We sell small radio-controlled cars and foam model aircraft, made for us under contract. We need our own micro servo with metal gears, in the trade's 5 g class, to steer them and to sell as a spare.

1. At 6 V it works against 0.6 kg pulling on a horn at 10 mm radius (0.059 N m), and turns at 600 degrees per second under that load.
2. Pulses of 1000 to 2000 µs command 90 degrees of travel. It returns to a commanded angle within 1.5 degrees.
3. Customers twist the horn right round by hand when they fit it. That must break nothing.
4. The receiver supplies 4.8 to 6 V and can spare 1.2 A. Moves are short, but a jammed linkage must not burn the servo out.
5. Our frames have an opening of 21 x 11 mm with a notch for the lead at one end, and two 2 mm screws 26 mm apart on its long centre line.
6. Two servos stand side by side, so neither may be wider than 12 mm. Height is at most 26 mm, with at most 14 mm below the mounting face.
7. Mass is at most 9 g with the lead.
8. It takes our horns: 20 teeth, 3.9 mm across the spline, hub 2.5 mm deep, central M2 screw.
9. The lead reaches a receiver 180 mm away. The receiver has three 0.64 mm square pins at 2.54 mm pitch, with the supply in the middle.
10. It works in household and yard dust. It need not survive water.
11. It has a flat place on top for a label of at least 4.5 x 8 mm, and opens with one small screwdriver so that gears can be replaced.
12. We need 200,000 a year, at 15 dollars or less ex works. The maker does small mouldings and fine turned parts. Its finest gear cutter is module 0.3, and assembly is by hand.

The designer's answer:

**What the horn asks of the motor**

1. *Load cases.* The rated case is 0.6 kg × 9.81 × 10 mm = 59 N mm at the output. The worst case is a jammed linkage with the motor at full drive, so teeth, pin and bearings are sized for the stall torque.

2. *Motor: coreless, 7 x 10 mm, 1.4 mN m and 1 A at stall, 36,000 rpm free at 6 V.* At stall it stays under the 1.2 A limit, and its ironless winding starts and stops quickly. It stands upright, so its 10 mm uses the 14 mm allowed below the mounting face. Lying along the case it would take 10 of the opening's 21 mm and need a crown gear to turn the drive.

3. *Ratio: 193 : 1 in four meshes.* The meshes are 7 : 28, 7 : 27, 8 : 26 and 7 : 27. At about 86 % each, stall gives 1.4 × 193.4 × 0.86⁴ = 148 N mm, taken as 0.15 N m.
   - The rated load needs 0.56 mN m from the motor, 40 % of stall. The winding then turns 0.4² × 6 W = 1 W into heat.
   - Three meshes of 100 : 1 load the motor to 66 % of stall and make 2.6 W of heat.
   - Three meshes of 193 : 1 need wheels of about 40 teeth. At module 0.3 these measure 12.4 mm over the tips, more than the whole servo may.

**Four reductions in a 21 mm opening**

4. *Two gear axes, 5.1 mm apart.* The gears climb back and forth between a fixed pin and the output's own axis. With a separate axis for each gear, motor and output would stand about 20.6 mm apart in a line. Adding the motor's radius and the sensor's half width gives 27 mm.

5. *One module, shifted teeth.* All gears use module 0.3. A shift of +0.5 on pinions and -0.5 on wheels keeps the standard centre distances. It also leaves 0.315 mm of metal between root and bore in the 7-tooth pinions on the 1 mm pin. The centre pinion runs on a thicker spindle, so it has 8 teeth.

6. *Faces grow with the load.* Wheel faces are 0.5, 0.6, 1.0 and 2.5 mm. At stall the last mesh carries 150 / 4.05 = 37 N. With a form factor of about 0.27, the output wheel's root sees 37 / (2.5 × 0.3 × 0.27) = 180 MPa. Both gears of that mesh are phosphor bronze and the others are brass. Overlapping wheels lie 0.30 mm or more apart, and each gear stack floats 0.15 mm.

7. *Wheels are driven by their hole.* Each compound gear is a pinion pressed into a wheel whose hole has the pinion's tooth form. The teeth carry the torque, so the press is only 0.012 mm. That is less than the 0.02 mm running play, so the pinion's bore cannot close on its pin.

**Keeping horn loads off the sensor**

8. *Two bushes, 7.4 mm between centres.* A 4.98 mm journal on the output wheel runs in a sintered bush in the case's tower. A hardened 1.18 mm spindle runs in another in the gear deck.
   - At stall, tooth force and horn pull together put at most about 50 N on the upper bush: 50 / (5 × 1.3) = 8 MPa. Ball bearings would add cost for a load well under the 20 MPa or so that sintered iron carries at low speed.
   - At stall the spindle sees about 18 N × 4 mm / 0.161 mm³ = 450 MPa where it leaves the shaft, so it is hardened.

9. *Thrust has its own path.* A push on the horn passes through the centre pinion to a boss on the deck. A pull goes through the press between shaft and wheel to the tower's bush; what that press holds must be tested.

10. *Sensor: a hollow potentiometer without end stops.* It lets the horn turn right round. Its hub grips a flat on the spindle and slides along it, so the track carries no thrust. A magnetic angle sensor would not wear, but it needs a magnet and a dearer chip, and the price aim decides against it.

**A case that fixes the gear centres**

11. *Three ABS mouldings, seams at 3.3 and 11.9 mm.* Motor, sensor and board enter the middle case from below, and gears from above. A two-part case would need a separate gear plate. Walls are 1.05 mm with 0.5 degrees of draft. The body is 20.6 x 10.7 mm at its largest.

12. *The middle case holds the pin, the motor and the lower bush.* The pin takes part in all four meshes, so the other axes are placed from it, with a position tolerance of 0.09 mm. Its upper end bears over 1.2 mm in a solid bridge in the top case. At stall it bears there with about 39 N × 4.4 / 6.5 = 26 N, or 22 MPa. ABS yields near 40 MPa cold but creeps when warm, so repeated stalls must be tried.

13. *Walls are hollowed where wheels pass.* They fall to 0.75 mm beside the bottom wheel, over about 1 mm of height, and to about 0.87 mm beside the output wheel. This keeps the body inside the 11 mm opening.

**Control and wiring**

14. *Jam protection and braking.* The controller drives an H-bridge. After 0.5 s at full drive without progress it cuts the duty to 40 %, which is the rated torque. A thermistor beside the motor cuts it further to hold 60 °C.
   - On a reversal from full speed the motor's own voltage would add to the supply's, and the short peak would near (6 + 6) / 6 Ω = 2 A. The controller therefore first brakes the motor by shorting it through the bridge, which takes nothing from the receiver.
   - It reverses the drive once the potentiometer shows less than a tenth of the free speed. The peak is then (6 + 0.6) / 6 Ω = 1.1 A, and reversals are a little slower.

15. *Lead.* The flat three-core lead is 200 mm long. A 0.2 mm ridge in its 0.8 mm slot bites the insulation, to keep a tug off the solder. The motor's and potentiometer's wires have slack loops, so the board lifts out.

**Making**

- Case parts: injection moulded ABS, straight pull, with the lead's slot open to the seam.
- Output shaft: brass rod drawn to the spline's section, then turned, bored and tapped.
- Output wheel: bronze, turned with its journal in one chucking, broached and hobbed.
- Pinions: turned and hobbed. The other wheels: hobbed on strip blanks.
- Output spindle: hardened rod, sawn and ground.
- Label and foam pad: die cut. Board: four-layer FR4.
- Bought: motor, potentiometer, two bushes, 1 x 10 dowel, four 1.0 x 14 screws, receiver plug, and the M2 horn screw, which is to be packed loose with the servo and isn't in the model yet.

**Assembly**

1. Press the pinion on the motor, and the motor into the middle case from below.
2. Press in the spindle's bush from below and the gear pin from above.
3. Drop on the bottom, centre and top gears, greased. A fixture pilot centres the centre gear.
4. Press wheel, shaft and spindle together, and lower them in.
5. Press the upper bush into the top case, and lower that on.
6. Push the potentiometer onto the spindle's flat and glue it.
7. Lay in the wired board. Fit the cover with its pad, the four screws and the label.

For service, remove the horn and the four screws. The top case then lifts off the gears. On refitting, the centre gear has to be centred by hand, and the spindle's flat turned to match the potentiometer's hub.

**Check against the brief**

1. Torque: met on paper, 0.15 N m at stall against 0.059. Speed: met on paper cold, not shown warm. The motor runs at 36,000 × 0.6 = 21,600 rpm, which is about 670 degrees per second. At 60 °C the winding has 16 % more resistance and about 600 is left. It must be tested warm; a shortfall needs a stronger motor.
2. Travel: met, 90 degrees. Return within 1.5 degrees: to be tested. Unpowered lost motion is estimated at 1.5 degrees, but it lies inside the position loop.
3. Turning by hand: to be tested. There is no stop to hit, but a fast twist drives the motor through the teeth.
4. Current: met at stall, 1.0 A against 1.2; met on paper on a reversal from full speed, where braking first leaves a short peak of 1.1 A, which is to be tested with motors of the lowest resistance. Braking for longer would lower it. At 4.8 V, stall still gives 0.8 × 148 = 118 N mm. Jam: to be tested. Duty is intermittent.
5. Frame: met on paper for the opening and the screws, whose fit is also to be tested. The body is 20.6 x 10.7 mm and the holes are 2.2 mm at 26 mm, which leaves (2.2 - 2.0) / 2 = 0.1 mm round a full-size 2 mm screw; holes of 2.0 mm would leave none. The fillets under the tabs have a radius of 0.25 mm and span 20.9 mm at the mounting face. At 0.4 mm they would span 21.2 mm, touch the opening's ends and lift the servo by about 0.01 mm. The span over both tabs is 29.5 mm, so only (29.5 - 26 - 2.2) / 2 = 0.65 mm of plastic lies outside each hole, the price of short tabs. The lead leaves one end on the centre line, 2.4 mm wide; the notch's size is still to be asked of the buyer.
6. Size: met, 10.7 wide of 12, 23.4 high of 26, 12.3 of 14 below the mounting face.
7. Mass: estimated at 7.8 g of 9 with the lead; to be weighed with the board's components, solder and grease.
8. Horn: met, 3.15 mm of spline stands clear for the 2.5 mm hub.
9. Lead and plug: met, 200 mm against 180, with the red supply core in the middle.
10. Dust: to be tested. There are stepped lips and grease but no gasket, and the lips do not run all round.
11. Label: met, 5.3 x 9.0 mm against 4.5 x 8. Opening: met for the case, four screws of one size. A common M2 horn screw may need a second driver, so one with the case screws' recess is to be packed with each servo. That recess must still be tried at the horn's tightening torque before release.
12. Price and volume: not costed. Before release a costing is needed, and the maker's capacity to hob 1.6 million gears a year. One module, moulded cases, bushes and the potentiometer serve it. Hobbing eight gears and broaching four of them is probably the main cost left.

Two risks remain. The last mesh's flanks see an estimated 660 MPa at rated torque. Handbooks allow gear bronze about 450 MPa at most for long life, so that pair needs a harder metal, such as hardened steel, and wear must be tested. There is no clutch, so a crash on the horn goes straight into the teeth; whether the horn gives first must be found out.

design.py (build123d, millimetres) builds the pieces and their assembly, and ends with product, the parts list, where each made piece names the folder of its shop programs. Its other words: bodies: what moves as one, the first standing still; joins: how the copies of a body hold; joints: a tree, each at 0 in the pose drawn; couples: gears, screws, belts and cables; cables: drawn only; order: each copy with the way it comes from, and how far; show: about six seconds of the product at work; yearly: how many are made in a year; spec: the ratings, loads, sizes and flows of such a product; drives: what moves each axis; tools: tool points with their payload; tolerances: datums, sizes and fits that matter, by piece.

FILE: design.py
"""Micro metal-gear digital servo, 5 g class: three-part ABS case, coreless motor, four hobbed spur meshes, potentiometer."""

import math
from itertools import product as pairs
from typing import NamedTuple

from build123d import *


# Ratings
supply_volts, stall_amps, rated_torque, travel = 6, 1.0, 0.059, 90

# Case
length, width, corner_r = 20.6, 10.7, 0.5       # at the lower seam
lower_seam, upper_seam, deck_z = 3.3, 11.9, 17.3
wall, floor_t, roof_t = 1.05, 1.05, 1.1
draft_angle = 0.5
edge_r, seam_break = 0.15, 0.05
waist = (upper_seam - lower_seam) * math.tan(math.radians(draft_angle))   # the middle case narrows by this a side
lip_h, lip_w, lip_play = 0.6, 1.0, 0.05         # the register between middle and top case
tongue_w, tongue_h, tongue_lengths = 0.4, 0.5, (13.0, 3.6)   # stepped lips of the cover, along the sides and the motor end
rib_w, inner_r = 1.1, 0.15
bay_z = upper_seam - wall                       # underside of the gear deck

# Axes, all on the long centre plane
output_x = 4.8
spacing, motor_spacing = 5.1, 5.25
pin_x = output_x - spacing
motor_x = pin_x - motor_spacing

# Top case
tab_span, tab_w, tab_t, tab_z, tab_r, tab_root_r = 29.5, 8.8, 1.7, 12.3, 0.7, 0.25
mount_pitch, mount_d = 26.0, 2.2                # clears M2 or 2 mm wood screws
tower_z, big_lobe_r, small_lobe_r, small_lobe_x, lobe_blend_r = 20.0, 5.2, 2.6, -1.1, 0.8
ring_d, ring_h, ring_bore = 5.4, 0.25, 4.1
dimple_x, dimple_d, dimple_depth, pip_d, pip_h = 0.45, 1.9, 0.35, 0.7, 0.15
label_x, label_l, label_w, label_r, label_t, label_play = -7.1, 5.3, 9.0, 0.8, 0.1, 0.1

# Bottom cover
relief_r, relief_h = 1.25, 0.8
slot_w, slot_h = 2.6, 0.8
grip_w, grip_h = 0.5, 0.2                       # ridge that bites into the lead's insulation
pad_d, pad_t = 5.0, 0.5

# Case screws: 1 mm thread-forming, pan head with a cross recess
screw_inset = 1.35
pilot_boss_r, screw_boss_r = 1.4, 1.5
screw_d, screw_l, screw_pitch = 1.0, 14.0, 0.35
head_d, head_h = 2.0, 0.65
screw_clear_d, screw_pilot_d, screw_pilot_depth = 1.15, 0.8, 3.6
screw_x, screw_y = length / 2 - screw_inset, width / 2 - screw_inset
screw_places = list(pairs((-screw_x, screw_x), (-screw_y, screw_y)))

# Output spline: 3.9 mm micro servo spline with 20 teeth, tapped for an M2 horn screw
spline_d, spline_root_d, spline_teeth, spline_land = 3.9, 3.2, 20, 0.08
spline_top, spline_chamfer, spline_seat_d = 23.4, 0.45, 3.6
horn_thread, horn_pitch, horn_sink_d = 2.0, 0.4, 2.3
horn_depth, horn_drill_depth, drill_angle = 3.4, 4.6, 140
output_turn = 180 / spline_teeth


class Gear(NamedTuple):
    teeth: int
    face: float
    shift: float
    addendum: float

    @property
    def tip_d(self):
        return module * (self.teeth + 2 * (self.addendum + self.shift))

    @property
    def root_d(self):
        return module * (self.teeth - 2.5 + 2 * self.shift)

    @property
    def ring_d(self):
        return self.root_d - 0.05


# Gear train, 193 : 1 in four meshes
module, pressure_angle, hob_corner, backlash = 0.3, 20, 0.3, 0.015   # each gear's teeth are thinned by the backlash
pinion_form, wheel_form = {"shift": 0.5, "addendum": 0.85}, {"shift": -0.5, "addendum": 1.1}
motor_pinion, bottom_wheel = Gear(7, 1.3, **pinion_form), Gear(28, 0.5, **wheel_form)
bottom_pinion, centre_wheel = Gear(7, 1.8, **pinion_form), Gear(27, 0.6, **wheel_form)
centre_pinion, top_wheel = Gear(8, 2.25, **pinion_form), Gear(26, 1.0, **wheel_form)
top_pinion, output_wheel = Gear(7, 3.85, **pinion_form), Gear(27, 2.5, **wheel_form)
bottom_seat_d, centre_seat_d, top_seat_d = 2.3, 2.6, 2.3   # the pinions' teeth are turned down to this inside their wheels
wheel_press, spline_press = 0.012, 0.02         # a wheel is driven by its toothed hole, so its press is light and spares the pinion's bore
shaft_press = 0.012                             # on the motor's shaft and the spindle
tooth_break, end_cone, end_float, tip_room = 0.1, 0.15, 0.15, 0.15
wheel_room_r = bottom_wheel.tip_d / 2 + tip_room
# Each gear stands on the one below or on a boss of the deck; wheels that overlap lie twice the end float apart, or more
motor_pinion_z, bottom_z, centre_z = 11.9, 12.05, 12.9
top_z = bottom_z + bottom_pinion.face
output_z = centre_z + centre_pinion.face
boss_z = top_z + top_pinion.face + end_float

# Gear pin, 1 x 10 dowel
pin_d, pin_l, pin_z, pin_boss_r, pin_end_play = 1.0, 10.0, 9.25, 1.2, 0.1
running_play, seat_play, bore_position = 0.02, 0.01, 0.09
pin_press, small_press, case_press = 0.01, 0.025, 0.04
small_band, case_band = [-0.045, 0.02], [-0.05, 0.035]   # the seats of bushes and motor stay tight over their whole band


class Bush(NamedTuple):
    bore: float
    d: float
    length: float
    lead_in: float


# The output runs in two oil-filled bushes, its journal in the tower and its spindle in the deck
output_bush, spindle_bush = Bush(5.0, 6.0, 1.5, 0.3), Bush(1.2, 2.5, 1.5, 0.15)
output_bush_z, spindle_bush_z = output_z + output_wheel.face + end_float, upper_seam - spindle_bush.length
journal_d, journal_l, hub_bore = output_bush.bore - running_play, 1.8, 4.0
journal_chamfer, seat_chamfer = 0.3, 0.3
spindle_d, spindle_l, spindle_z, spindle_flat, spindle_flat_l = spindle_bush.bore - running_play, 10.0, 8.2, 0.4, 2.0
thrust_boss_r, thrust_land_r, thrust_land_h, thrust_back = 2.1, 1.5, 0.1, 0.5
output_l = output_wheel.face + journal_l
shaft_l = spline_top - output_z

# Coreless motor 7 x 10
motor_d, motor_l, motor_z, motor_shaft_d = 7.0, 10.0, 11.4, 0.8
motor_nose_d, motor_nose_h, motor_hole_d, motor_cap_d = 2.2, 0.4, 3.8, 5.4
motor_tab_y, motor_tab_z, motor_tab_x = 1.7, 2.65, 3.4
cradle_h, cradle_lead_in = 3.6, 0.2

# Hollow-shaft potentiometer
pot_w, pot_h, pot_corner, pot_play, pot_z = 6.6, 2.2, 1.3, 0.05, spindle_bush_z
pot_hub_d, pot_hub_l, pot_disc_d, pot_disc_t, pot_float, key_grip = 2.0, 1.4, 5.0, 0.6, 0.25, 0.02
pot_lug_x, pot_lug_pitch, pot_lug_l = 1.8, 1.0, 0.7

# Control board
board_x0, board_x1, board_w, board_t, board_notch = -1.85, 9.15, 8.4, 0.8, (7.9, 2.9)
board_z, board_play, ledge = lower_seam, 0.15, 0.55
rib_xs = (2.6, 5.6)
lead_pad_x, lead_pad_pitch = 8.0, 1.1
pot_pad_x, motor_pad_x = 6.9, -0.8

# Lead, 200 mm, with a JR receiver plug (three sockets at 2.54 mm for 0.64 mm pins)
core_d, motor_wire_d, pot_wire_d = 0.8, 0.5, 0.4
plug_l, plug_w, plug_h, plug_pitch, contact_w, contact_l = 14.0, 7.9, 2.6, 2.54, 1.5, 11.0
plug_x, plug_y = 0.5, 20.0
coil_x, coil_r, coil_turns, coil_pitch, lead_bend_r = -9.9, 5.0, 4.25, 0.85, 3.4

UP = (Align.CENTER, Align.CENTER, Align.MIN)
DOWN = (Align.CENTER, Align.CENTER, Align.MAX)


def level(z):
    return Plane.XY.offset(z)


def edges_at(shape, z):
    return shape.edges().filter_by_position(Axis.Z, z - 0.001, z + 0.001)


def drafted(plan, amount, end_r=0.0):
    """The plan extruded up or down, narrowing as it goes, and rounded at its far end."""
    z = plan.face().center().Z
    with BuildPart() as prism:
        extrude(plan, amount)
        draft(prism.faces().filter_by(Plane.XY, reverse=True), level(z), math.copysign(draft_angle, amount))
        if end_r:
            fillet(edges_at(prism, z + amount), end_r)
    return prism.part


def case_outline(z, inset=0.0):
    with BuildSketch(level(z)) as plan:
        RectangleRounded(length - 2 * inset, width - 2 * inset, corner_r)
    return plan.sketch


def room_outline(z, inset, boss_r=screw_boss_r):
    """The inside of the case in plan, with a screw boss in each corner."""
    with BuildSketch(level(z)) as plan:
        Rectangle(length - 2 * inset, width - 2 * inset)
        with GridLocations(2 * (screw_x + wall), 2 * (screw_y + wall), 2, 2):
            RectangleRounded(2 * (boss_r + wall), 2 * (boss_r + wall), boss_r, mode=Mode.SUBTRACT)
        corners = [v for v in plan.vertices() if min(abs(abs(v.X) - length / 2 + inset), abs(abs(v.Y) - width / 2 + inset)) < 0.001]
        fillet(corners, inner_r)
    return plan.sketch


def tower_outline(z, big_r, small_r):
    with BuildSketch(level(z)) as plan:
        with Locations((output_x, 0)):
            Circle(big_r)
        with Locations(((small_lobe_x + output_x) / 2, 0)):
            SlotCenterToCenter(output_x - small_lobe_x, 2 * small_r)
        fillet([v for v in plan.vertices() if small_lobe_x + 0.1 < v.X < output_x], lobe_blend_r)
    return plan.sketch


def gear_outline(gear):
    """Involute teeth on the root fillets that the hob's round corners leave; the first tooth is on +x."""
    alpha, pitch_r, corner = math.radians(pressure_angle), module * gear.teeth / 2, hob_corner * module
    thickness = module * (math.pi / 2 + 2 * gear.shift * math.tan(alpha)) - backlash
    corner_depth = pitch_r - gear.root_d / 2 - corner
    corner_side = (math.pi * module - thickness) / 2 - corner_depth * math.tan(alpha) - corner / math.cos(alpha)

    def on_fillet(slope):
        along = corner_depth * math.tan(slope)
        x, y = along + corner * math.sin(slope), pitch_r - corner_depth - corner * math.cos(slope)
        return math.hypot(x, y), math.pi / gear.teeth - math.atan2(x, y) + (along - corner_side) / pitch_r

    def on_flank(r):
        roll = math.acos(pitch_r * math.cos(alpha) / r)
        return r, thickness / (2 * pitch_r) + math.tan(alpha) - alpha - math.tan(roll) + roll

    def placed(points, tooth, side):
        return [Vector(r, 0).rotate(Axis.Z, 360 * tooth / gear.teeth + side * math.degrees(half)) for r, half in points]

    root = [on_fillet((math.pi / 2 - alpha) * (k / 6) ** 0.6) for k in range(7)]
    form_r, tip_r = root[-1][0], gear.tip_d / 2
    flank = [root[-1], *(on_flank(form_r + (tip_r - form_r) * k / 5) for k in range(1, 6))]
    with BuildSketch() as plan:
        with BuildLine():
            for tooth in range(gear.teeth):
                for curve, side in pairs((root, flank), (-1, 1)):
                    Spline(placed(curve, tooth, side))
                RadiusArc(placed(flank, tooth, -1)[-1], placed(flank, tooth, 1)[-1], -tip_r)
                RadiusArc(placed(root, tooth, 1)[0], placed(root, tooth + 1, -1)[0], -gear.root_d / 2)
        make_face()
    return plan.sketch


def spline_outline():
    step, land = 360 / spline_teeth, math.degrees(spline_land / spline_d)
    tooth = [(spline_d, -land), (spline_d, land), (spline_root_d, step / 2 - land), (spline_root_d, step / 2 + land)]
    with BuildSketch() as plan:
        Polygon([Vector(d / 2, 0).rotate(Axis.Z, k * step + angle) for k in range(spline_teeth) for d, angle in tooth], align=None)
    return plan.sketch


def star_outline(teeth, seat_d, press):
    """The hole that grips a toothed seat: the same teeth, tight on their tips."""
    with BuildSketch() as plan:
        add(teeth)
        Circle((seat_d - press) / 2, mode=Mode.INTERSECT)
    return plan.sketch


def half_section(*points):
    """A section of (diameter, z) points, to be revolved about z."""
    with BuildSketch(Plane.XZ) as section:
        Polygon([(d / 2, z) for d, z in points], align=None)
    return section.sketch


def make_tab():
    """One mounting tab, filleted all round its root, which lies in the end wall."""
    root_x = length / 2 - waist - 0.04
    with BuildPart() as tab:
        with BuildSketch(level(tab_z)):
            with Locations((tab_span / 2, 0)):
                RectangleRounded(tab_span / 2 - screw_x, tab_w, tab_r, align=(Align.MAX, Align.CENTER))
        extrude(amount=tab_t, taper=draft_angle)
        fillet(edges_at(tab, tab_z + tab_t), edge_r)
        with Locations((root_x, 0, tab_z)):
            Box(length, 2 * width, 4 * tab_t, align=(Align.MAX, Align.CENTER, Align.CENTER))
        fillet(tab.faces().filter_by(Plane.YZ).sort_by(SortBy.AREA).filter_by_position(Axis.X, 0, length)[-1].inner_wires()[0].edges(), tab_root_r)
        split(bisect_by=Plane.YZ.offset(root_x + 0.005))
        with Locations((mount_pitch / 2, 0, tab_z)):
            Cylinder(mount_d / 2, tab_t, align=UP, mode=Mode.SUBTRACT)
    return tab.part


def make_tower():
    """The two lobes with the blend round their foot, which runs out in the case's sides."""
    foot_z, foot = deck_z - 2 * edge_r, edge_r + seam_break
    with BuildPart() as tower:
        add(drafted(tower_outline(foot_z, big_lobe_r, small_lobe_r), tower_z - foot_z, edge_r))
        add(drafted(tower_outline(foot_z, big_lobe_r + foot, small_lobe_r + foot), deck_z - foot_z))
        fillet(tower.faces().filter_by(Plane.XY).sort_by(Axis.Z)[1].inner_wires()[0].edges(), edge_r)
        add(drafted(case_outline(upper_seam, waist + 0.01), tower_z + ring_h - upper_seam), mode=Mode.INTERSECT)
    return tower.part


def make_top_case():
    ceiling_z, roof_z, shoulder_z = deck_z - label_t - roof_t, tower_z - roof_t, output_bush_z + output_bush.length - output_bush.lead_in
    seat_r, socket_r = (output_bush.d - case_press) / 2, (pin_d + seat_play) / 2
    tab = make_tab()
    with BuildPart() as case:
        add(drafted(case_outline(upper_seam, waist), deck_z - upper_seam, edge_r))
        chamfer(edges_at(case, upper_seam), seam_break)
        add([tab, mirror(tab, Plane.YZ, mode=Mode.PRIVATE)])
        # Two-lobed tower, with the ring round the shaft and the dimple
        add(make_tower())
        with Locations((output_x, 0, tower_z)):
            Cylinder(ring_d / 2, ring_h, align=UP)
        fillet(edges_at(case, tower_z + ring_h), edge_r)
        with Locations((dimple_x, 0, tower_z)):
            Cone(dimple_d / 2 - edge_r, dimple_d / 2, dimple_depth, align=DOWN, mode=Mode.SUBTRACT)
        fillet(edges_at(case, tower_z - dimple_depth), 2 * edge_r)
        with Locations((dimple_x, 0, tower_z - dimple_depth)):
            Cone(pip_d / 2, pip_d / 2 - pip_h, pip_h, align=UP)
        with BuildSketch(level(deck_z)):
            with Locations((label_x, 0)):
                RectangleRounded(label_l + 2 * label_play, label_w + 2 * label_play, label_r + label_play)
        extrude(amount=-label_t, mode=Mode.SUBTRACT)
        # Gear room
        add(drafted(room_outline(upper_seam, waist + wall, pilot_boss_r), ceiling_z - upper_seam, inner_r), mode=Mode.SUBTRACT)
        add(drafted(tower_outline(ceiling_z, big_lobe_r - wall, small_lobe_r - wall), roof_z - ceiling_z, inner_r), mode=Mode.SUBTRACT)
        # The bush's seat and the bridge that holds the pin are joined fully to the tower's wall
        with BuildSketch(level(roof_z)):
            with Locations((output_x, 0)):
                Circle(big_lobe_r - wall / 2)
            with Locations((pin_x - pin_boss_r, 0)):
                Rectangle(spacing, 2 * small_lobe_r - wall, align=(Align.MIN, Align.CENTER))
        extrude(amount=boss_z - roof_z)
        # The walls are hollowed round the wheels
        for x, gear, end_z in ((pin_x, bottom_wheel, bottom_z + bottom_wheel.face + 2 * end_float), (output_x, output_wheel, boss_z)):
            with BuildSketch(level(upper_seam)) as hollow:
                with Locations((x, 0)):
                    Circle(gear.tip_d / 2 + tip_room)
            add(drafted(hollow.sketch, end_z - upper_seam, inner_r), mode=Mode.SUBTRACT)
        # Bush seat, whose conical shoulder takes the bush's lead-in, and pin socket
        with Locations((output_x, 0, boss_z)):
            Cylinder(seat_r, shoulder_z - boss_z, align=UP, mode=Mode.SUBTRACT)
            Cone(seat_r + tooth_break, seat_r, 2 * edge_r, align=UP, mode=Mode.SUBTRACT)
        with Locations((output_x, 0, shoulder_z)):
            Cone(seat_r, ring_bore / 2, seat_r - ring_bore / 2, align=UP, mode=Mode.SUBTRACT)
            Cylinder(ring_bore / 2, spline_top - shoulder_z, align=UP, mode=Mode.SUBTRACT)
        with Locations((pin_x, 0, boss_z)):
            Cylinder(socket_r, pin_z + pin_l + pin_end_play - boss_z, align=UP, mode=Mode.SUBTRACT)
            Cone(socket_r + tooth_break, socket_r, tooth_break, align=UP, mode=Mode.SUBTRACT)
        with Locations([(x, y, upper_seam) for x, y in screw_places]):
            Cylinder(screw_pilot_d / 2, screw_pilot_depth, align=UP, mode=Mode.SUBTRACT)
            Cone(screw_clear_d / 2, screw_pilot_d / 2, screw_pitch, align=UP, mode=Mode.SUBTRACT)
    return case.part


def tongue_outline(z, play):
    """The stepped lips at the lower seam: the inner half of the wall, along both sides and the motor end."""
    side, end = tongue_lengths
    with BuildSketch(level(z)) as plan:
        with GridLocations(0, width - 2 * wall + tongue_w, 1, 2):
            Rectangle(side + 2 * play, tongue_w + 2 * play)
        with Locations((wall - (length + tongue_w) / 2, 0)):
            Rectangle(tongue_w + 2 * play, end + 2 * play)
    return plan.sketch


def make_cradle():
    """A partition and three ribs that grip the motor's can and centre it"""
    bore_r, cradle_z = (motor_d - case_press) / 2, motor_z - cradle_h
    with BuildPart() as cradle:
        with BuildSketch(level(bay_z)):
            with Locations((motor_x, 0), (motor_x + bore_r + rib_w / 2 - cradle_lead_in, 0)):
                Rectangle(rib_w, width - wall)
            with Locations((motor_x, 0)):
                Rectangle(length / 2 - wall / 2 + motor_x, rib_w, align=(Align.MAX, Align.CENTER))
        extrude(amount=cradle_z - bay_z, taper=draft_angle)
        with Locations((motor_x, 0, cradle_z)):
            Cone(bore_r + cradle_lead_in, bore_r, lip_h, align=UP, mode=Mode.SUBTRACT)
    return cradle.part


def make_thrust_boss():
    """A horseshoe round the spindle, open toward the bottom wheel; through the centre pinion it takes a push on the output"""
    height, gap = centre_z - upper_seam, spindle_bush.bore + 2 * tooth_break
    with BuildPart() as boss:
        Cylinder(thrust_boss_r, height - thrust_land_h, align=UP)
        Cylinder(thrust_land_r, height, align=UP)
        split(bisect_by=Plane.YZ.offset(-thrust_back))
        with BuildSketch():
            with Locations((-thrust_back, 0)):
                SlotCenterToCenter(2 * thrust_back, gap)
        extrude(amount=height, mode=Mode.SUBTRACT)
    return boss.part


def make_middle_case():
    lip_z, inner_y = upper_seam + lip_h, width / 2 - wall
    seat_r, socket_r = (spindle_bush.d - small_press) / 2, (pin_d - pin_press) / 2
    with BuildPart() as case:
        add(drafted(case_outline(lower_seam), upper_seam - lower_seam))
        chamfer(edges_at(case, upper_seam), seam_break)
        # Register for the top case and cap over the motor, cut away round the bottom wheel
        add(drafted(room_outline(upper_seam, waist + wall + lip_play, pilot_boss_r + lip_play), lip_h))
        chamfer(edges_at(case, lip_z), tooth_break)
        with BuildSketch(level(upper_seam)):
            with Locations((pin_x, 0)):
                Circle(wheel_room_r)
                Rectangle(spacing, width)
                RectangleRounded(screw_x - pilot_boss_r - lip_w - pin_x, width - 2 * (waist + wall + lip_play + lip_w), corner_r, align=(Align.MIN, Align.CENTER))
        extrude(amount=lip_h, mode=Mode.SUBTRACT)
        with Locations((pin_x, 0, upper_seam)):
            Cylinder(pin_boss_r, bottom_z - upper_seam, align=UP)
        with Locations((output_x, 0, upper_seam)):
            add(make_thrust_boss())
        # Bay for motor, potentiometer and board
        add(drafted(room_outline(lower_seam, wall), bay_z - lower_seam, inner_r), mode=Mode.SUBTRACT)
        with BuildSketch(level(lower_seam)):   # the two bosses at the lead's end stop short, over the board
            with Locations((length / 2 - wall, 0)):
                RectangleRounded(screw_inset + screw_boss_r, width - 2 * wall, corner_r, align=(Align.MAX, Align.CENTER))
        extrude(amount=board_t + board_play, mode=Mode.SUBTRACT)
        extrude(tongue_outline(lower_seam, lip_play), tongue_h + board_play, mode=Mode.SUBTRACT)
        add(make_cradle())
        with Locations((motor_x, 0, motor_z - cradle_h)):
            Cylinder((motor_d - case_press) / 2, cradle_h, align=UP, mode=Mode.SUBTRACT)
            Cylinder(motor_hole_d / 2, cradle_h + lip_z - motor_z, align=UP, mode=Mode.SUBTRACT)
        with BuildSketch(level(motor_z)):   # the cap is open under the bottom wheel, where the motor's face shuts it
            with Locations((motor_x, 0)):
                Circle((motor_d - case_press) / 2)
            with Locations((pin_x, 0)):
                Circle(wheel_room_r, mode=Mode.INTERSECT)
        extrude(amount=upper_seam - motor_z, mode=Mode.SUBTRACT)
        # Four ribs key the potentiometer, and end as stops over the board
        for face_y, end_z in (((pot_w + pot_play) / 2, pot_z - pot_h), (inner_y - ledge - 0.05, board_z + board_t + board_play)):
            with BuildSketch(level(bay_z)):
                with Locations([(x, side * (face_y + wall / 2 + inner_y) / 2) for x, side in pairs(rib_xs, (-1, 1))]):
                    Rectangle(rib_w, inner_y + wall / 2 - face_y)
            extrude(amount=end_z - bay_z, taper=draft_angle)
        # Seat of the spindle's bush and socket of the pin, each in a boss under the deck
        with Locations((output_x, 0, spindle_bush_z)):
            Cylinder(thrust_boss_r, bay_z - spindle_bush_z, align=UP)
            Cylinder(seat_r, spindle_bush.length, align=UP, mode=Mode.SUBTRACT)
            Cone(seat_r + tooth_break, seat_r, 2 * edge_r, align=UP, mode=Mode.SUBTRACT)
        with Locations((pin_x, 0, bay_z)):
            Cylinder(pin_boss_r, bay_z - pin_z + wall, align=DOWN)
        with Locations((pin_x, 0, bottom_z)):
            Cylinder(socket_r, bottom_z - pin_z, align=DOWN, mode=Mode.SUBTRACT)
            Cone(socket_r, socket_r + tooth_break, 2 * edge_r, align=DOWN, mode=Mode.SUBTRACT)
        with Locations([(x, y, lower_seam) for x, y in screw_places]):
            Cone(screw_clear_d / 2 + waist, screw_clear_d / 2, upper_seam - lower_seam, align=UP, mode=Mode.SUBTRACT)
    return case.part


def make_bottom_cover():
    with BuildPart() as cover:
        add(drafted(case_outline(lower_seam), -lower_seam))
        chamfer(edges_at(cover, lower_seam), seam_break)
        # Corner reliefs for the screw heads
        with BuildSketch():
            with GridLocations(2 * (screw_x + wall), 2 * (screw_y + wall), 2, 2):
                RectangleRounded(2 * (relief_r + wall), 2 * (relief_r + wall), relief_r)
        extrude(amount=relief_h, mode=Mode.SUBTRACT)
        fillet(edges_at(cover, 0), edge_r)
        # Tray, stepped over the reliefs, with lips and board ledges
        add(drafted(room_outline(lower_seam, wall), relief_h + floor_t - lower_seam), mode=Mode.SUBTRACT)
        add(drafted(room_outline(relief_h + floor_t, wall + 0.05, relief_r + wall), -relief_h, inner_r), mode=Mode.SUBTRACT)
        extrude(tongue_outline(lower_seam, 0), tongue_h)
        chamfer(edges_at(cover, lower_seam + tongue_h), tooth_break)
        with BuildSketch(level(floor_t)):
            with Locations([(x, side * (width / 2 - wall - ledge / 4)) for x, side in pairs(rib_xs, (-1, 1))]):
                Rectangle(rib_w, 1.5 * ledge)
        extrude(amount=board_z - floor_t)
        # The lead's slot is open to the seam
        with BuildSketch(Plane.YZ.offset(length / 2)):
            with Locations((0, lower_seam)):
                RectangleRounded(slot_w, 2 * slot_h, 0.3)
        extrude(amount=-1.5 * wall, mode=Mode.SUBTRACT)
        with BuildSketch(Plane.XZ):   # strain relief
            with Locations((length / 2 - wall + grip_w / 2 + tooth_break, lower_seam - slot_h)):
                Trapezoid(grip_w, grip_h, 50, align=(Align.CENTER, Align.MIN))
        extrude(amount=slot_w / 2 + edge_r, both=True)
        with Locations([(x, y, relief_h) for x, y in screw_places]):
            Cylinder(screw_clear_d / 2, lower_seam - relief_h, align=UP, mode=Mode.SUBTRACT)
    return cover.part


def make_label():
    with BuildPart() as label:
        with BuildSketch():
            RectangleRounded(label_l, label_w, label_r)
        extrude(amount=label_t)
    return label.part


def make_insulating_pad():
    """Self-adhesive foam under the motor's end cap, squeezed by the cover"""
    with BuildPart() as pad:
        Cylinder(pad_d / 2, pad_t, align=UP)
    return pad.part


def wheel(gear, pinion, seat_d):
    """A flat wheel whose hole has the form of its pinion"""
    teeth, star = gear_outline(gear), star_outline(gear_outline(pinion), seat_d, wheel_press)
    with BuildPart() as part:
        extrude(teeth, gear.face)
        extrude(star, gear.face, mode=Mode.SUBTRACT)
    return part.part


def pinion(gear, bore_d, seat_d=None, seat_l=0.0):
    """A pinion. Below, its teeth are turned down to a seat and a shoulder for its wheel; above, they are coned away from a plain thrust ring"""
    teeth, over = gear_outline(gear), gear.tip_d + 2 * tooth_break
    end_d = seat_d or gear.tip_d
    lower = [(end_d - 2 * tooth_break, 0), *([(seat_d, tooth_break), (seat_d, seat_l), (over, seat_l)] if seat_d else [(over, 2 * tooth_break)])]
    turned = half_section((bore_d, 0), *lower, (over, gear.face - end_cone), (gear.ring_d, gear.face), (bore_d, gear.face))
    with BuildPart() as part:
        extrude(teeth, gear.face)
        revolve(turned, Axis.Z, mode=Mode.INTERSECT)
    return part.part


def make_motor_pinion():
    return pinion(motor_pinion, motor_shaft_d - shaft_press)


def make_bottom_wheel():
    return wheel(bottom_wheel, bottom_pinion, bottom_seat_d)


def make_bottom_pinion():
    return pinion(bottom_pinion, pin_d + running_play, bottom_seat_d, bottom_wheel.face)


def make_centre_wheel():
    return wheel(centre_wheel, centre_pinion, centre_seat_d)


def make_centre_pinion():
    return pinion(centre_pinion, spindle_d + running_play, centre_seat_d, centre_wheel.face)


def make_top_wheel():
    return wheel(top_wheel, top_pinion, top_seat_d)


def make_top_pinion():
    return pinion(top_pinion, pin_d + running_play, top_seat_d, top_wheel.face)


def make_output_wheel():
    """The last wheel, with the journal as its hub, which stands clear of the spline."""
    teeth, star = gear_outline(output_wheel), star_outline(spline_outline(), spline_seat_d, spline_press)
    with BuildPart() as part:
        extrude(teeth, output_wheel.face)
        with Locations((0, 0, output_wheel.face)):
            Cylinder(journal_d / 2, journal_l, align=UP)
            chamfer(edges_at(part, output_l), journal_chamfer)
            Cylinder(hub_bore / 2, journal_l, align=UP, mode=Mode.SUBTRACT)
        extrude(star, output_wheel.face, mode=Mode.SUBTRACT)
    return part.part


def make_output_shaft():
    teeth, seat_l = spline_outline(), output_wheel.face
    over, tap_drill = spline_d + 2 * tooth_break, horn_thread - horn_pitch
    point = tap_drill / 2 / math.tan(math.radians(drill_angle / 2))
    turned = half_section(
        (0, 0), (spline_seat_d - 2 * seat_chamfer, 0), (spline_seat_d, seat_chamfer), (spline_seat_d, seat_l), (over, seat_l),   # seat of the wheel
        (over, shaft_l - spline_chamfer - tooth_break), (spline_d - 2 * spline_chamfer, shaft_l),
        (horn_sink_d, shaft_l), (horn_thread, shaft_l - (horn_sink_d - horn_thread) / 2), (horn_thread, shaft_l - horn_depth),
        (tap_drill, shaft_l - horn_depth), (tap_drill, shaft_l - horn_drill_depth), (0, shaft_l - horn_drill_depth - point))
    with BuildPart() as shaft:
        extrude(teeth, shaft_l)
        revolve(turned, Axis.Z, mode=Mode.INTERSECT)
        Cylinder((spindle_d - shaft_press) / 2, shaft_l - horn_drill_depth, align=UP, mode=Mode.SUBTRACT)   # tight on the spindle
    return shaft.part


def make_output_spindle():
    """Hardened and ground. Pressed into the output shaft, it carries the centre gear, runs in the deck's bush and turns the potentiometer by its flat"""
    with BuildPart() as spindle:
        Cylinder(spindle_d / 2, spindle_l, align=UP)
        chamfer(spindle.edges().filter_by(GeomType.CIRCLE), edge_r)
        with Locations((spindle_flat, 0, 0)):
            Box(spindle_d, spindle_d, spindle_flat_l, align=(Align.MIN, Align.CENTER, Align.MIN), mode=Mode.SUBTRACT)
    return spindle.part


def plain_bush(size):
    """Sintered and oil filled, pressed against a shoulder in the case"""
    with BuildPart() as bush:
        Cylinder(size.d / 2, size.length, align=UP)
        chamfer(edges_at(bush, size.length), size.lead_in)
        Hole(size.bore / 2)
        chamfer(edges_at(bush, 0), seam_break)
    return bush.part


def make_output_bush():
    return plain_bush(output_bush)


def make_spindle_bush():
    return plain_bush(spindle_bush)


def make_gear_pin():
    """Hardened and ground dowel, pressed into the deck and a close fit in the top case"""
    with BuildPart() as pin:
        Cylinder(pin_d / 2, pin_l, align=UP)
        chamfer(pin.edges().filter_by(GeomType.CIRCLE), tooth_break)
    return pin.part


def make_case_screw():
    with BuildPart() as screw:
        Cylinder(head_d / 2, head_h, align=UP)
        fillet(edges_at(screw, head_h), 0.25)
        Cylinder(screw_d / 2, screw_l, align=DOWN)
        chamfer(edges_at(screw, -screw_l), 0.3)
        with BuildSketch(level(head_h)):
            Rectangle(1.2, 0.3)
            Rectangle(0.3, 1.2)
        extrude(amount=-0.4, mode=Mode.SUBTRACT)
    return screw.part


def make_motor():
    """Can, inner magnet and end cap with two solder tabs; the front face is z = 0"""
    bore = motor_shaft_d + running_play
    can = half_section((bore, motor_nose_h), (motor_nose_d, motor_nose_h), (motor_nose_d, 0), (motor_d - 0.4, 0), (motor_d, -0.2), (motor_d, -9.3),
                       (motor_cap_d, -9.3), (motor_cap_d, -motor_l), (0, -motor_l), (0, -9.2), (2.0, -9.2), (2.0, -8.4), (6.3, -8.4), (6.3, -0.5), (4.9, -0.5), (4.9, -7.2), (bore, -7.2))
    with BuildPart() as motor:
        revolve(can, Axis.Z)
        with Locations([(motor_tab_x, side * motor_tab_y, motor_tab_z - motor_z) for side in (-1, 1)]):
            Box(0.8, 0.6, 0.6, align=(Align.MAX, Align.CENTER, Align.CENTER))
    return motor.part


def make_motor_rotor():
    """Shaft, commutator and ironless winding"""
    tip = motor_pinion_z + motor_pinion.face - motor_z
    rotor = half_section((0, tip), (motor_shaft_d - 0.2, tip), (motor_shaft_d, tip - 0.1), (motor_shaft_d, -7.3), (5.2, -7.3), (5.2, -0.9),
                         (6.0, -0.9), (6.0, -8.0), (1.3, -8.0), (1.3, -9.1), (0, -9.1))
    with BuildPart() as part:
        revolve(rotor, Axis.Z)
    return part.part


def make_potentiometer():
    """Body with two cut corners and three lugs; its rotor has room to follow the output's end float. The seating face is z = 0"""
    room_d, room_h = pot_disc_d + 2 * pot_float, pot_disc_t + 2 * pot_float
    with BuildPart() as pot:
        with BuildSketch() as plan:
            Rectangle(pot_w, pot_w)
            chamfer(plan.vertices().group_by(Axis.X)[-1], pot_corner)
        extrude(amount=-pot_h)
        with Locations([(pot_lug_x, k * pot_lug_pitch, -pot_h) for k in (-1, 0, 1)]):
            Box(0.3, 0.6, pot_lug_l, align=DOWN)
        Hole((pot_hub_d + pot_play) / 2)
        with Locations((0, 0, -pot_h / 2)):
            Cylinder(room_d / 2, room_h, mode=Mode.SUBTRACT)
    return pot.part


def make_potentiometer_rotor():
    """Wiper disc. Its acetal hub grips the spindle's flat without play, and slides along it before any thrust reaches the track"""
    with BuildPart() as rotor:
        with Locations((0, 0, -pot_h / 2)):
            Cylinder(pot_disc_d / 2, pot_disc_t)
            Cylinder(pot_hub_d / 2, pot_hub_l)
        with BuildSketch():
            Circle((spindle_d - key_grip) / 2)
            with Locations((spindle_flat - key_grip / 2, 0)):
                Rectangle(spindle_d, spindle_d, align=(Align.MIN, Align.CENTER), mode=Mode.SUBTRACT)
        extrude(amount=-pot_h, mode=Mode.SUBTRACT)
    return rotor.part


def board_corners(inset=0.0):
    notch_x, notch_y, edge_y = board_notch[0] - inset, board_notch[1] - inset, board_w / 2 - inset
    side = [(board_x0 + inset, edge_y), (notch_x, edge_y), (notch_x, notch_y), (board_x1 - inset, notch_y)]
    return [(x, -y) for x, y in side] + side[::-1]


def make_control_board():
    """Notched round two screws; it lies between the ribs and bosses of cover and middle case"""
    with BuildPart() as board:
        with BuildSketch() as plan:
            Polygon(board_corners(), align=None)
            fillet(plan.vertices(), corner_r)
        extrude(amount=board_t)
    return board.part


def make_plug_housing():
    """The lead enters at y = 0; two bevelled edges key the plug"""
    with BuildPart() as plug:
        Box(plug_w, plug_l, plug_h, align=(Align.CENTER, Align.MAX, Align.MIN))
        chamfer(plug.edges().filter_by(Axis.Y).group_by(Axis.Z)[0], 0.6)
        with Locations([(k * plug_pitch, 0, plug_h / 2) for k in (-1, 0, 1)]):
            Box(contact_w, plug_l - 1, contact_w, align=(Align.CENTER, Align.MAX, Align.CENTER), mode=Mode.SUBTRACT)
            Box(0.9, plug_l, 0.9, align=(Align.CENTER, Align.MAX, Align.CENTER), mode=Mode.SUBTRACT)
        with Locations([(k * plug_pitch, -0.65 * plug_l, plug_h) for k in (-1, 0, 1)]):
            Box(1.2, 3.0, plug_h / 2, align=DOWN, mode=Mode.SUBTRACT)
    return plug.part


def make_plug_contact():
    """Crimp socket for a 0.64 mm square pin"""
    with BuildPart() as contact:
        Box(contact_w, contact_l, contact_w, align=(Align.CENTER, Align.MIN, Align.CENTER))
        Box(0.7, contact_l / 2, 0.7, align=(Align.CENTER, Align.MIN, Align.CENTER), mode=Mode.SUBTRACT)
    return contact.part


def in_mesh(wheel_turn, wheel_gear, pinion_gear, toward):
    """The turn of a pinion whose tooth stands in a gap of its wheel; toward is the direction from wheel to pinion."""
    gap = wheel_turn + 180 / wheel_gear.teeth - toward
    return (toward + 180 - gap * wheel_gear.teeth / pinion_gear.teeth) % (360 / pinion_gear.teeth)


top_turn = in_mesh(output_turn, output_wheel, top_pinion, 180)
centre_turn = in_mesh(top_turn, top_wheel, centre_pinion, 0)
bottom_turn = in_mesh(centre_turn, centre_wheel, bottom_pinion, 180)
motor_turn = in_mesh(bottom_turn, bottom_wheel, motor_pinion, 180)


def on_case(way):
    return [["case", list(at), list(heading)] for at, heading in way]


def lead_core(k):
    """Core k of the flat lead: from its pad through the slot, round the case, through a coil and into the plug."""
    z, side = lower_seam - core_d / 2, k * core_d
    bend_x, back_y = length / 2, 2 * lead_bend_r
    coil_y, coil_top = back_y + coil_r, core_d / 2 + coil_turns * coil_pitch
    way = [((lead_pad_x - 0.3, k * lead_pad_pitch, z), (1, 0, 0)), ((length / 2 - wall, side, z), (1, 0, 0))]
    for angle in range(0, 181, 45):
        c, s = math.cos(math.radians(angle)), math.sin(math.radians(angle))
        way.append(((bend_x + (lead_bend_r - side) * s, lead_bend_r - (lead_bend_r - side) * c, z), (c, s, 0)))
    way.append(((plug_x + plug_w / 2, back_y - side, coil_top), (-1, 0, 0)))
    for angle in range(0, round(360 * coil_turns) + 1, 45):
        c, s, r = math.cos(math.radians(angle)), math.sin(math.radians(angle)), coil_r + side
        way.append(((coil_x - r * s, coil_y - r * c, coil_top - coil_pitch * angle / 360), (-c, s, 0)))
    left, right = coil_x - coil_r - side, plug_x + k * plug_pitch
    way.append(((left, plug_y, core_d / 2), (0, 1, 0)))
    way.append((((left + right) / 2, plug_y + (right - left) / 2, core_d / 2), (1, 0, 0)))
    way.append(((right, plug_y, plug_h / 2), (0, -1, 0)))
    way.append(((right, plug_y - 2, plug_h / 2), (0, -1, 0)))
    return on_case(way)


def motor_wire(side):
    """From a motor tab to its pad, by a loop under the board that lets the board lift out."""
    r, x, y, z = 3 * motor_wire_d, motor_pad_x + 2, 0.35, floor_t + motor_wire_d
    return on_case([((motor_x + motor_tab_x, side * motor_tab_y, motor_tab_z), (1, -0.4 * side, -0.4)), ((x, side * y, z), (1, 0, 0)),
                    ((x + r, side * (y + r), z), (0, side, 0)), ((x - 0.3, side * (y + 2 * r), z), (-1, 0, 0.1)),
                    ((motor_pad_x, side * motor_tab_y, board_z - motor_wire_d / 2), (0, -side, 0))])


def pot_wire(k):
    """From a lug of the potentiometer to its pad, folded once over the board."""
    r, x, y, z = 3 * pot_wire_d, 2.0, k * pot_lug_pitch, pot_z - pot_h - pot_wire_d / 2
    return on_case([((output_x + pot_lug_x, y, z), (-1, 0, 0)), ((x, y, z), (-1, 0, 0)), ((x - r, y, z - r), (0, 0, -1)), ((x, y, z - 2 * r), (1, 0, 0)),
                    ((pot_pad_x - 2 * r, y, z - 2 * r), (1, 0, 0)), ((pot_pad_x + 0.2, y, board_z + board_t + pot_wire_d / 2), (1, 0, 0))])

if __name__ == "__main__":
    screw, contact = make_case_screw(), make_plug_contact()
    assembly = Compound(children=[
        Location((0, 0, 0)) * make_middle_case(),  # Middle case-1
        Location((0, 0, 0)) * make_top_case(),  # Top case-1
        Location((0, 0, 0)) * make_bottom_cover(),  # Bottom cover-1
        Location((label_x, 0, deck_z - label_t)) * make_label(),  # Label-1
        *[Location((x, y, relief_h), (180, 0, 0)) * screw for x, y in screw_places],  # Case screw
        Location((output_x, 0, output_bush_z)) * make_output_bush(),  # Output bush-1
        Location((output_x, 0, spindle_bush_z)) * make_spindle_bush(),  # Spindle bush-1
        Location((pin_x, 0, pin_z)) * make_gear_pin(),  # Gear pin-1
        Location((output_x, 0, output_z), output_turn) * make_output_shaft(),  # Output shaft-1
        Location((output_x, 0, output_z), output_turn) * make_output_wheel(),  # Output wheel-1
        Location((output_x, 0, spindle_z), output_turn) * make_output_spindle(),  # Output spindle-1
        Location((pin_x, 0, top_z), top_turn) * make_top_pinion(),  # Top pinion-1
        Location((pin_x, 0, top_z), top_turn) * make_top_wheel(),  # Top wheel-1
        Location((output_x, 0, centre_z), centre_turn) * make_centre_pinion(),  # Centre pinion-1
        Location((output_x, 0, centre_z), centre_turn) * make_centre_wheel(),  # Centre wheel-1
        Location((pin_x, 0, bottom_z), bottom_turn) * make_bottom_pinion(),  # Bottom pinion-1
        Location((pin_x, 0, bottom_z), bottom_turn) * make_bottom_wheel(),  # Bottom wheel-1
        Location((motor_x, 0, motor_pinion_z), motor_turn) * make_motor_pinion(),  # Motor pinion-1
        Location((motor_x, 0, motor_z)) * make_motor(),  # Motor-1
        Location((motor_x, 0, motor_z)) * make_motor_rotor(),  # Motor rotor-1
        Location((motor_x, 0, floor_t)) * make_insulating_pad(),  # Insulating pad-1
        Location((output_x, 0, pot_z)) * make_potentiometer(),  # Potentiometer-1
        Location((output_x, 0, pot_z), output_turn) * make_potentiometer_rotor(),  # Potentiometer rotor-1
        Location((0, 0, board_z)) * make_control_board(),  # Control board-1
        Location((plug_x, plug_y, 0)) * make_plug_housing(),  # Plug housing-1
        *[Location((plug_x + k * plug_pitch, plug_y - plug_l + 1, plug_h / 2)) * contact for k in (-1, 0, 1)],  # Plug contact
    ])

ABS = {"material": "ABS", "finish": "black plastic"}
BAR = {"material": "brass C360", "finish": "brass"}
BRONZE = {"material": "phosphor bronze", "finish": "bronze"}
STRIP = {"material": "brass C260", "finish": "brass"}
MOTOR = "coreless DC motor 7 x 10, 6 V, 1 A stall, 36000 rpm"
POT = "hollow-shaft rotary potentiometer 5 kOhm, 6.6 mm, for a 1.2 mm flatted shaft, without end stops"
PLUG = "JR servo plug, 3 pins at 2.54 mm, 3 A"


def gear_group(name):
    return {"group": f"{name.lower()} gear", "steps": [{"put": [f"{name} wheel-1"]}, {"put": [f"{name} pinion-1"], "from": [0, 0, 1], "travel": 5}]}


def spin(name, x, z):
    return {"name": name, "type": "hinge", "on": "case", "moves": name, "at": [x, 0, z], "axis": [0, 0, 1]}


def mesh(follows, drive, pinion_name, wheel_name, pinion_gear, wheel_gear):
    return {"follows": follows, "drive": drive, "ratio": -wheel_gear.teeth / pinion_gear.teeth, "between": [pinion_name, wheel_name]}


product = {
    "name": "Micro metal-gear digital servo",
    "yearly": 200000,
    "pieces": {
        "Top case": {"folder": "top_case", **ABS},
        "Middle case": {"folder": "middle_case", **ABS},
        "Bottom cover": {"folder": "bottom_cover", **ABS},
        "Label": {"folder": "label", "material": "PET", "finish": "#0c0c0c plastic"},
        "Insulating pad": {"folder": "insulating_pad", "material": "foam", "finish": "dark grey plastic"},
        "Output shaft": {"folder": "output_shaft", **BAR},
        "Output wheel": {"folder": "output_wheel", **BRONZE},
        "Output spindle": {"folder": "output_spindle", "material": "hardened shaft steel", "finish": "steel"},
        "Top pinion": {"folder": "top_pinion", **BRONZE},
        "Top wheel": {"folder": "top_wheel", **STRIP},
        "Centre pinion": {"folder": "centre_pinion", **BAR},
        "Centre wheel": {"folder": "centre_wheel", **STRIP},
        "Bottom pinion": {"folder": "bottom_pinion", **BAR},
        "Bottom wheel": {"folder": "bottom_wheel", **STRIP},
        "Motor pinion": {"folder": "motor_pinion", **BAR},
        "Control board": {"folder": "control_board", "material": "FR4", "finish": "green plastic"},
        "Output bush": {"bought": "sintered iron bush 5 x 6 x 1.5, oil filled", "material": "sintered steel", "finish": "steel"},
        "Spindle bush": {"bought": "sintered bronze bush 1.2 x 2.5 x 1.5, oil filled", "material": "sintered bronze", "finish": "bronze"},
        "Gear pin": {"bought": "dowel pin 1 x 10, hardened and ground", "material": "bearing steel 100Cr6", "finish": "steel"},
        "Case screw": {"bought": "thread-forming pan head screw 1.0 x 14, cross recess, nickel plated", "material": "steel", "finish": "nickel",
                       "threads": [{"male": True, "d": screw_d, "pitch": -screw_pitch, "from": [0, 0, 4 - screw_l], "to": [0, 0, -screw_l]}]},
        "Motor": {"bought": MOTOR, "material": "steel", "finish": "nickel", "grams": 1.6},
        "Motor rotor": {"bought": MOTOR, "material": "steel", "finish": "copper", "grams": 0.25},
        "Potentiometer": {"bought": POT, "material": "PBT-GF30", "finish": "green plastic", "grams": 0.3},
        "Potentiometer rotor": {"bought": POT, "material": "acetal (POM)", "finish": "black plastic", "grams": 0.03},
        "Plug housing": {"bought": PLUG, "material": "PA6", "finish": "black plastic", "grams": 0.2},
        "Plug contact": {"bought": PLUG, "material": "phosphor bronze", "finish": "gold", "grams": 0.06},
    },
    "bodies": {
        "case": ["Middle case-1"],
        "output": ["Output shaft-1", "Output wheel-1", "Output spindle-1", "Potentiometer rotor-1"],
        "top gear": ["Top pinion-1", "Top wheel-1"],
        "centre gear": ["Centre pinion-1", "Centre wheel-1"],
        "bottom gear": ["Bottom pinion-1", "Bottom wheel-1"],
        "rotor": ["Motor rotor-1", "Motor pinion-1"],
    },
    "joins": [
        ["Output shaft-1", "Output wheel-1", "press"],
        ["Output spindle-1", "Output shaft-1", "press"],
        ["Output spindle-1", "Potentiometer rotor-1", "press"],
        *[[f"{name} pinion-1", f"{name} wheel-1", "press"] for name in ("Top", "Centre", "Bottom")],
        ["Motor pinion-1", "Motor rotor-1", "press"],
        ["Output bush-1", "Top case-1", "press"],
        ["Spindle bush-1", "Middle case-1", "press"],
        ["Gear pin-1", "Middle case-1", "press"],
        ["Motor-1", "Middle case-1", "press"],
        ["Potentiometer-1", "Middle case-1", "glue"],
        ["Label-1", "Top case-1", "glue"],
        ["Insulating pad-1", "Bottom cover-1", "glue"],
    ],
    "joints": [
        {**spin("output", output_x, output_bush_z), "range": [-travel / 2, travel / 2]},
        spin("top gear", pin_x, top_z),
        spin("centre gear", output_x, centre_z),   # it idles on the spindle, which turns with the output
        spin("bottom gear", pin_x, bottom_z),
        spin("rotor", motor_x, motor_z),
    ],
    "couples": [
        mesh("top gear", "output", "Top pinion-1", "Output wheel-1", top_pinion, output_wheel),
        mesh("centre gear", "top gear", "Centre pinion-1", "Top wheel-1", centre_pinion, top_wheel),
        mesh("bottom gear", "centre gear", "Bottom pinion-1", "Centre wheel-1", bottom_pinion, centre_wheel),
        mesh("rotor", "bottom gear", "Motor pinion-1", "Bottom wheel-1", motor_pinion, bottom_wheel),
    ],
    # The motor's 1.4 mN m at stall gives the peak through four meshes of about 86 % each; the speed is that under rated torque
    "drives": [{"joint": "output", "by": ["Motor-1", "Motor rotor-1"], "rated": rated_torque, "peak": 0.15, "speed": 600, "brake": False}],
    # The payload is a pull across a horn of 10 mm radius, which is not sold with the servo
    "tools": [{"on": "Output shaft-1", "at": [output_x, 0, spline_top], "payload_kg": 0.6}],
    # Supply: 4.8 to 6 V from the receiver, 1 A at stall, by the lead's red and brown cores to J1; taking it away stops the drive.
    # Command: 1000 to 2000 us by the orange core to J1, and through R1 to the controller U1.
    # VDD, 4.1 to 5.3 V, 5 mA: from the supply through the diode D2, for the controller and the potentiometer.
    # Motor: the H-bridge Q1 to Q4 (5 A) through J2 and two wires; the high sides are switched by the level shifters Q5 and Q6, and the controller keeps the dead time.
    # Potentiometer: three wires to J3, its wiper to the controller's converter. Off the track R2 pulls the wiper out of range, and the drive only creeps until it is back.
    # Stall protection: after 0.5 s at full drive without progress the controller lowers the duty to 40 %, the rated torque;
    # it lowers it further to keep the thermistor R4, beside the motor, under 60 C. The duty is intermittent, as for any such servo.
    # Reversal: the controller first shorts the motor through the bridge, until it is under a tenth of its free speed; the supply then feeds 1.1 A at most.
    "cables": [
        *[{"d": core_d, "finish": f"{colour} plastic", "through": lead_core(k)} for k, colour in ((-1, "brown"), (0, "red"), (1, "orange"))],
        *[{"d": motor_wire_d, "finish": f"{colour} plastic", "through": motor_wire(side)} for side, colour in ((-1, "blue"), (1, "red"))],
        *[{"d": pot_wire_d, "finish": f"{colour} plastic", "through": pot_wire(k)} for k, colour in ((-1, "red"), (0, "yellow"), (1, "black"))],
    ],
    # Gears are greased as they go in; wires and lead are soldered on before the board is laid in, and the plug comes crimped on the lead
    # A pilot of the fixture stands through the deck's bush and centres the centre gear, until the spindle pushes it out
    "order": [
        {"put": ["Middle case-1"]},
        {"group": "motor", "steps": [{"put": ["Motor-1", "Motor rotor-1"]}, {"put": ["Motor pinion-1"], "from": [0, 0, 1], "travel": 3}]},
        {"put": ["@motor"], "from": [0, 0, -1], "travel": 12},
        {"put": ["Spindle bush-1"], "from": [0, 0, -1], "travel": 10},
        {"put": ["Gear pin-1"], "from": [0, 0, 1], "travel": 8},
        gear_group("Bottom"), {"put": ["@bottom gear"], "from": [0, 0, 1], "travel": 8},
        gear_group("Centre"), {"put": ["@centre gear"], "from": [0, 0, 1], "travel": 8},
        gear_group("Top"), {"put": ["@top gear"], "from": [0, 0, 1], "travel": 8},
        {"group": "output gear", "steps": [{"put": ["Output wheel-1"]}, {"put": ["Output shaft-1"], "from": [0, 0, 1], "travel": 5},
                                           {"put": ["Output spindle-1"], "from": [0, 0, -1], "travel": 5}]},
        {"put": ["@output gear"], "from": [0, 0, 1], "travel": 12},
        {"group": "top", "steps": [{"put": ["Top case-1"]}, {"put": ["Output bush-1"], "from": [0, 0, -1], "travel": 9}]},
        {"put": ["@top"], "from": [0, 0, 1], "travel": 13},
        {"put": ["Potentiometer-1", "Potentiometer rotor-1"], "from": [0, 0, -1], "travel": 9},
        {"put": ["Control board-1"], "from": [0, 0, -1], "travel": 5},
        {"group": "cover", "steps": [{"put": ["Bottom cover-1"]}, {"put": ["Insulating pad-1"], "from": [0, 0, 1], "travel": 5}]},
        {"put": ["@cover"], "from": [0, 0, -1], "travel": 5},
        {"put": [f"Case screw-{n}" for n in range(1, 5)], "from": [0, 0, -1], "travel": screw_l + 2},
        {"put": ["Label-1"], "from": [0, 0, 1], "travel": 7},
        {"put": ["Plug housing-1", "Plug contact-1", "Plug contact-2", "Plug contact-3"], "from": [0, 0, 1], "travel": 25},
    ],
    # The pin is in all four meshes, so every other axis is placed from it. With their running play the teeth run free at the near limit, and keep a contact ratio over 1 at the far one
    "tolerances": {
        "Middle case": {"datums": [[0, width / 2 - wall / 2, upper_seam], [pin_x, 0, bay_z]], "features": [
            {"at": [output_x, 0, bay_z + wall / 2], "d": spindle_bush.d - small_press, "size": small_band, "position": bore_position},
            {"at": [motor_x, 0, motor_z - cradle_h / 2], "d": motor_d - case_press, "size": case_band, "position": bore_position}]},
        "Top case": {"datums": [[0, width / 2 - wall / 2, upper_seam], [pin_x, 0, boss_z + wall / 2]], "features": [
            {"at": [output_x, 0, boss_z + wall / 2], "d": output_bush.d - case_press, "size": case_band, "position": bore_position}]},
    },
    "show": [
        {"move": {"output": travel / 2}, "seconds": 1.2},
        {"move": {"output": -travel / 2}, "seconds": 2},
        {"move": {"output": travel / 4}, "seconds": 1.6},
        {"move": {"output": 0}, "seconds": 1.2},
    ],
    "spec": {
        "grams": 7.8,   # with 0.6 g of lead
        "volts": supply_volts, "watts": supply_volts * stall_amps,   # at stall
        "mates": [["Output shaft-1", "M2"]],
        "loads": [{"joint": "output", "newton_metres": rated_torque}],
    },
}
